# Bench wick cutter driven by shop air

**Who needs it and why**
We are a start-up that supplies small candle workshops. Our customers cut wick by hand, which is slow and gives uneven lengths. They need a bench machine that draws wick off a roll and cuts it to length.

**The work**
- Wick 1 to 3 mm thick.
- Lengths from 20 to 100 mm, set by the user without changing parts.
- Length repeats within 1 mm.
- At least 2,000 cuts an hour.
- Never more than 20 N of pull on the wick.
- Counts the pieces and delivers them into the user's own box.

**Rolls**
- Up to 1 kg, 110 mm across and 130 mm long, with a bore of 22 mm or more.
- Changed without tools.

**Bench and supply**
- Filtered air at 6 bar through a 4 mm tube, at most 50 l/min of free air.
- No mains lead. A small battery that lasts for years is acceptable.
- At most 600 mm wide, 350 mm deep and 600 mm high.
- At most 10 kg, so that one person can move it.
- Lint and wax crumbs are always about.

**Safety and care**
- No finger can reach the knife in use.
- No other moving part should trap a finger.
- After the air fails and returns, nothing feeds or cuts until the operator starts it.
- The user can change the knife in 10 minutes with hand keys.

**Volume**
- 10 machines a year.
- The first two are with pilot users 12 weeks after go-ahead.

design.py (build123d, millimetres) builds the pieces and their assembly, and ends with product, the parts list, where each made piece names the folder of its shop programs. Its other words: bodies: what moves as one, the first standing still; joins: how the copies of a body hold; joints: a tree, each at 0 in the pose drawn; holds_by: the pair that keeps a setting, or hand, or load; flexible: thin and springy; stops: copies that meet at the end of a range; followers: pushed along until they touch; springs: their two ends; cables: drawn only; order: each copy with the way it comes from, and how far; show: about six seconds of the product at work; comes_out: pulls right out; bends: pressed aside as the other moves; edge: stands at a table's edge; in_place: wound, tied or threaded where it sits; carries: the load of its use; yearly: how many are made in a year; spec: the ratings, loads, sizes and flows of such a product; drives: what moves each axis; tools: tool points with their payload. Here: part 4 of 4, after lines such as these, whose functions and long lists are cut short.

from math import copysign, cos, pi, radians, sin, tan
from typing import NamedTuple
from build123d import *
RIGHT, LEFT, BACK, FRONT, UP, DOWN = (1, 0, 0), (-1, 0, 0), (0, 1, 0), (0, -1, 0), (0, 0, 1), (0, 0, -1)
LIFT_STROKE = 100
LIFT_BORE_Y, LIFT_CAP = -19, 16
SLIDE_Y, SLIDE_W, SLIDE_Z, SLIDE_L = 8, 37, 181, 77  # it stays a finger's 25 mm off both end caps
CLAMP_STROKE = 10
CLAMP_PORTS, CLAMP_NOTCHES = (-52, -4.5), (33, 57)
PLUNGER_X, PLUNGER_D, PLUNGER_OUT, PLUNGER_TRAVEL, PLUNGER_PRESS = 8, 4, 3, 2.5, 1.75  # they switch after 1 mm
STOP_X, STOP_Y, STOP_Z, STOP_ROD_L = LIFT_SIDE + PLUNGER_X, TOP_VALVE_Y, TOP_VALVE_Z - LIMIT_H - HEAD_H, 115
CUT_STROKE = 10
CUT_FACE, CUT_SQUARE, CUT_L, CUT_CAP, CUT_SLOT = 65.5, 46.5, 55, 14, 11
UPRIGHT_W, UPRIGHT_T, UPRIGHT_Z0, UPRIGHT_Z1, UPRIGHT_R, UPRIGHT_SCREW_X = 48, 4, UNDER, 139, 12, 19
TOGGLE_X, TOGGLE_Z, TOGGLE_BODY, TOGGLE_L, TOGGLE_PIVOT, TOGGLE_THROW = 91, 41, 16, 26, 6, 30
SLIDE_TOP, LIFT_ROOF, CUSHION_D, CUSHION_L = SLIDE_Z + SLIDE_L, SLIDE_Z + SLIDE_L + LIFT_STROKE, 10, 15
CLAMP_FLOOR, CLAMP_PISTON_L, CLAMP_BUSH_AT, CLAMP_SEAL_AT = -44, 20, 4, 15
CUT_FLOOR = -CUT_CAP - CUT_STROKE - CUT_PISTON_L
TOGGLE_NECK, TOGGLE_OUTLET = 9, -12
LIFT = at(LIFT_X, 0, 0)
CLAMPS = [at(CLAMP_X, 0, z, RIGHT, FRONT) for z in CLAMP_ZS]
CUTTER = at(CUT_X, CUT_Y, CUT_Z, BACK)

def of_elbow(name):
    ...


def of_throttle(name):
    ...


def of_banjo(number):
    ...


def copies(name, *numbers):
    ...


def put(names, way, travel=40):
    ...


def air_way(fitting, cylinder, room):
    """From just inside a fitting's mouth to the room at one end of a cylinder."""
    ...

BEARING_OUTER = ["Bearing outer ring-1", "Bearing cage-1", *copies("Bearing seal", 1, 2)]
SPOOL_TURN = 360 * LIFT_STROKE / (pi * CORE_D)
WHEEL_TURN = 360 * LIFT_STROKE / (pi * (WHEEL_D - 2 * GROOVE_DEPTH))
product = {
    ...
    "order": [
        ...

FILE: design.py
        {"group": "wheel", "steps": [{"put": ["Wheel-1"]}, put([*BEARING_OUTER, "Bearing inner ring-1"], FRONT), put("Axle-1", FRONT), put("Axle spacer-1", BACK)]},
        put("@wheel", UP, 60), put("Axle screw-1", FRONT), put("Axle nut-1", BACK),
        put("Tower spacer-1", BACK), put("Spacer screw-1", FRONT),
        {"group": "rear", "steps": [
            {"put": ["Rear plate-1"]}, put(["Home valve-1", "Home valve head-1", "Home plunger-1"], FRONT), put(copies("Limit screw", 3, 4), FRONT),
            put("Bronze silencer-1", RIGHT), put(["Elbow-7", "Branch tee-1"], RIGHT)]},
        put("@rear", BACK, 70), put(copies("Base screw", 4, 5, 6), DOWN), put("Spacer screw-2", BACK), put(copies("Cutter block screw", 3, 4), BACK),
        put("@die set", LEFT, 90), put(copies("Guard screw", 1, 2), LEFT, 60),
        {"group": "cut valve", "steps": [
            {"put": ["Valve post-1"]}, put(["Cut valve-1", "Cut plunger-1"], FRONT), put(copies("Limit screw", 5, 6), FRONT),
            put(copies("Elbow", 8, 9), RIGHT), put("Bronze silencer-2", RIGHT),
            put("Trip lever-1", FRONT), put("Pivot screw-1", FRONT), put(["Trip screw-1", "Trip tip-1"], RIGHT), put("Trip nut-1", RIGHT)]},
        {"put": ["@cut valve"], "path": [[3, 0, 0], [0, -6, 0], [50, 0, 0]]}, put(copies("Base screw", 7, 8), DOWN),
        {"group": "clamp valve", "steps": [
            {"put": ["Memory valve-1"]}, put(copies("Exhaust throttle", 1, 2), BACK), put("Elbow-14", BACK), put(copies("Straight fitting", 6, 7), FRONT),
            put("Elbow-10", LEFT), put("Elbow-11", RIGHT)]},
        {"group": "lift valve", "steps": [
            {"put": ["Memory valve-2"]}, put(copies("Bronze silencer", 3, 4), BACK), put("Branch tee-2", BACK), put(copies("Straight fitting", 1, 2), FRONT),
            put("Elbow-12", LEFT), put("Elbow-13", RIGHT)]},
        {"group": "cutter valve", "steps": [
            {"put": ["Cutter valve-1"]}, put(["Bronze silencer-5", "Straight fitting-5"], BACK), put("Elbow-15", BACK), put(copies("Straight fitting", 3, 4), FRONT),
            put("Branch tee-3", LEFT)]},
        {"group": "timer", "steps": [{"put": ["Timer-1"]}, put("Wye-2", LEFT), put("Straight fitting-9", BACK)]},
        {"group": "start valve", "steps": [{"put": ["Start valve-1", "Start button-1"]}, put(["Elbow-16", "Branch tee-5"], DOWN), put("Branch tee-6", BACK)]},
        {"group": "regulator", "steps": [{"put": ["Regulator-1"]}, put("Wye-1", LEFT), put("Straight fitting-10", RIGHT)]},
        *[step for n, name in enumerate(("clamp valve", "lift valve", "cutter valve", "timer", "start valve", "regulator"), 1)
          for step in (put(f"@{name}", DOWN), put(copies("Valve screw", 2 * n - 1, 2 * n), DOWN))],
        {"group": "chute", "steps": [{"put": ["Chute-1"]}, put("Nozzle insert-1", FRONT), put("Elbow-17", FRONT)]},
        put("@chute", DOWN), put(copies("Chute screw", 1, 2), DOWN, 60), put(copies("Tube clip", 1, 2), DOWN), put(copies("Clip screw", 1, 2), DOWN),
        {"group": "toggle", "steps": [
            {"put": ["Toggle valve-1", "Toggle lever-1"]}, put("Branch tee-4", BACK), put("Straight fitting-8", LEFT),
            *[{"put": [name], "path": [[0, z - TOGGLE_NECK - 0.1, 0], [-12, -18, 0]]} for name, z in (("Toggle bracket-1", 0), ("Panel nut-1", UPRIGHT_T))]]},
        put("@toggle", FRONT, 50), put(copies("Toggle screw", 1, 2), FRONT),
        put(["Counter-1", "Counter display-1"], UP), put("Counter clip-1", DOWN), put("Nameplate-1", UP),
        put("Upright-1", FRONT), put(copies("Upright screw", 1, 2), FRONT), put("Upright-2", BACK), put(copies("Upright screw", 3, 4), BACK),
        {"group": "spool", "steps": [
            {"put": ["Spindle-1"]}, put("Spool collar-1", FRONT), put("Felt washer-1", BACK, 220),
            {"group": "core", "steps": [{"put": ["Spool core-1"]}, put("Spool flange-1", FRONT), put("Spool bush-1", FRONT), put("Spool bush-2", BACK)]},
            put("@core", BACK, 220), *[put(name, BACK, 50) for name in ("Felt washer-2", "Brake sleeve-1", "Brake spring-1", "Brake washer-1", "Brake nut-1")],
            {"group": "loose flange", "steps": [{"put": ["Flange hub-1"]}, put("Loose flange-1", FRONT)]}, put("@loose flange", BACK, 60), put("Thumb screw-1", RIGHT, 60)]},
        put("@spool", UP, 90), put("Star knob-1", FRONT),
        *[step for n in (1, 2, 3, 4) for step in (
            {"group": f"foot {n}", "steps": [{"put": [f"Foot-{n}", f"Foot stud-{n}"]}, put(f"Foot nut-{n}", UP)]}, put(f"@foot {n}", DOWN))],
        put(copies("Union tee", 1, 2), DOWN), {"put": ["Cable tie-1"], "in_place": "tied"},  # these hang in the tubes, which have no step
    ],
    "show": [
        {"move": {"toggle": 2 * TOGGLE_THROW}, "seconds": 0.3},
        {"move": {"start button": PLUNGER_TRAVEL}, "seconds": 0.15},
        *[step for cycle in (1, 2) for step in (
            {"move": {"hold clamp": CLAMP_STROKE, "start button": 0}, "seconds": 0.15},
            {"move": {"feed clamp": 0, "cutter": CUT_STROKE}, "seconds": 0.25},
            {"move": {"cutter": 0, "lift": LIFT_STROKE}, "seconds": 0.9},
            {"move": {"feed clamp": CLAMP_STROKE}, "seconds": 0.15},
            {"move": {"hold clamp": 0}, "seconds": 0.15},
            {"move": {"lift": 0, "wheel": round(cycle * WHEEL_TURN), "spool": round(cycle * SPOOL_TURN)}, "seconds": 1})],
        {"move": {"hold clamp": CLAMP_STROKE}, "seconds": 0.15},
        {"move": {"feed clamp": 0, "cutter": CUT_STROKE}, "seconds": 0.25},
        {"move": {"cutter": 0}, "seconds": 0.2},
        {"move": {"toggle": 0, "hold clamp": 0}, "seconds": 0.3},
    ],
    "carries": [{"on": ["Spool core-1"], "newtons": 10}, {"on": ["Wheel-1"], "newtons": 40}],
    "spec": {
        "grams": 8000,
        "work": [{"drive": "cutter", "by": "fluid", "out": "cutter", "travel": CUT_STROKE, "newtons": 750, "rated": 1178},
                 {"drive": "lift", "by": "fluid", "out": "lift", "travel": LIFT_STROKE, "newtons": 40, "rated": 188}],
        "loads": [{"on": "Stop head-1", "newtons": 450, "way": DOWN}, {"on": "Stop block-1", "newtons": 450, "way": UP, "at": [STOP_X, STOP_Y, STOP_Z]},
                  {"on": "Die-1", "newtons": 1178, "way": BACK}],
        # Only the ways from each cylinder's fittings into its bore; tubes and valves lead up to them
        "flows": [air_way(of_throttle("raise"), LIFT, (0, LIFT_BORE_Y, SLIDE_Z - 4)), air_way(of_throttle("lower"), LIFT, (0, LIFT_BORE_Y, LIFT_ROOF - 10)),
                  air_way(of_banjo(0), CUTTER, (0, 0, CUT_FLOOR - 4)), air_way(of_banjo(1), CUTTER, (16, 0, -CUT_CAP - CUT_STROKE / 2)),
                  *[air_way(of_elbow(f"{name} shut"), place, (0, 0, CLAMP_PORTS[0])) for name, place in zip(("feed", "hold"), CLAMPS)],
                  *[air_way(of_elbow(f"{name} open"), place, (7, 0, CLAMP_FLOOR + CLAMP_PISTON_L + CLAMP_STROKE / 2)) for name, place in zip(("feed", "hold"), CLAMPS)]],
    },
}
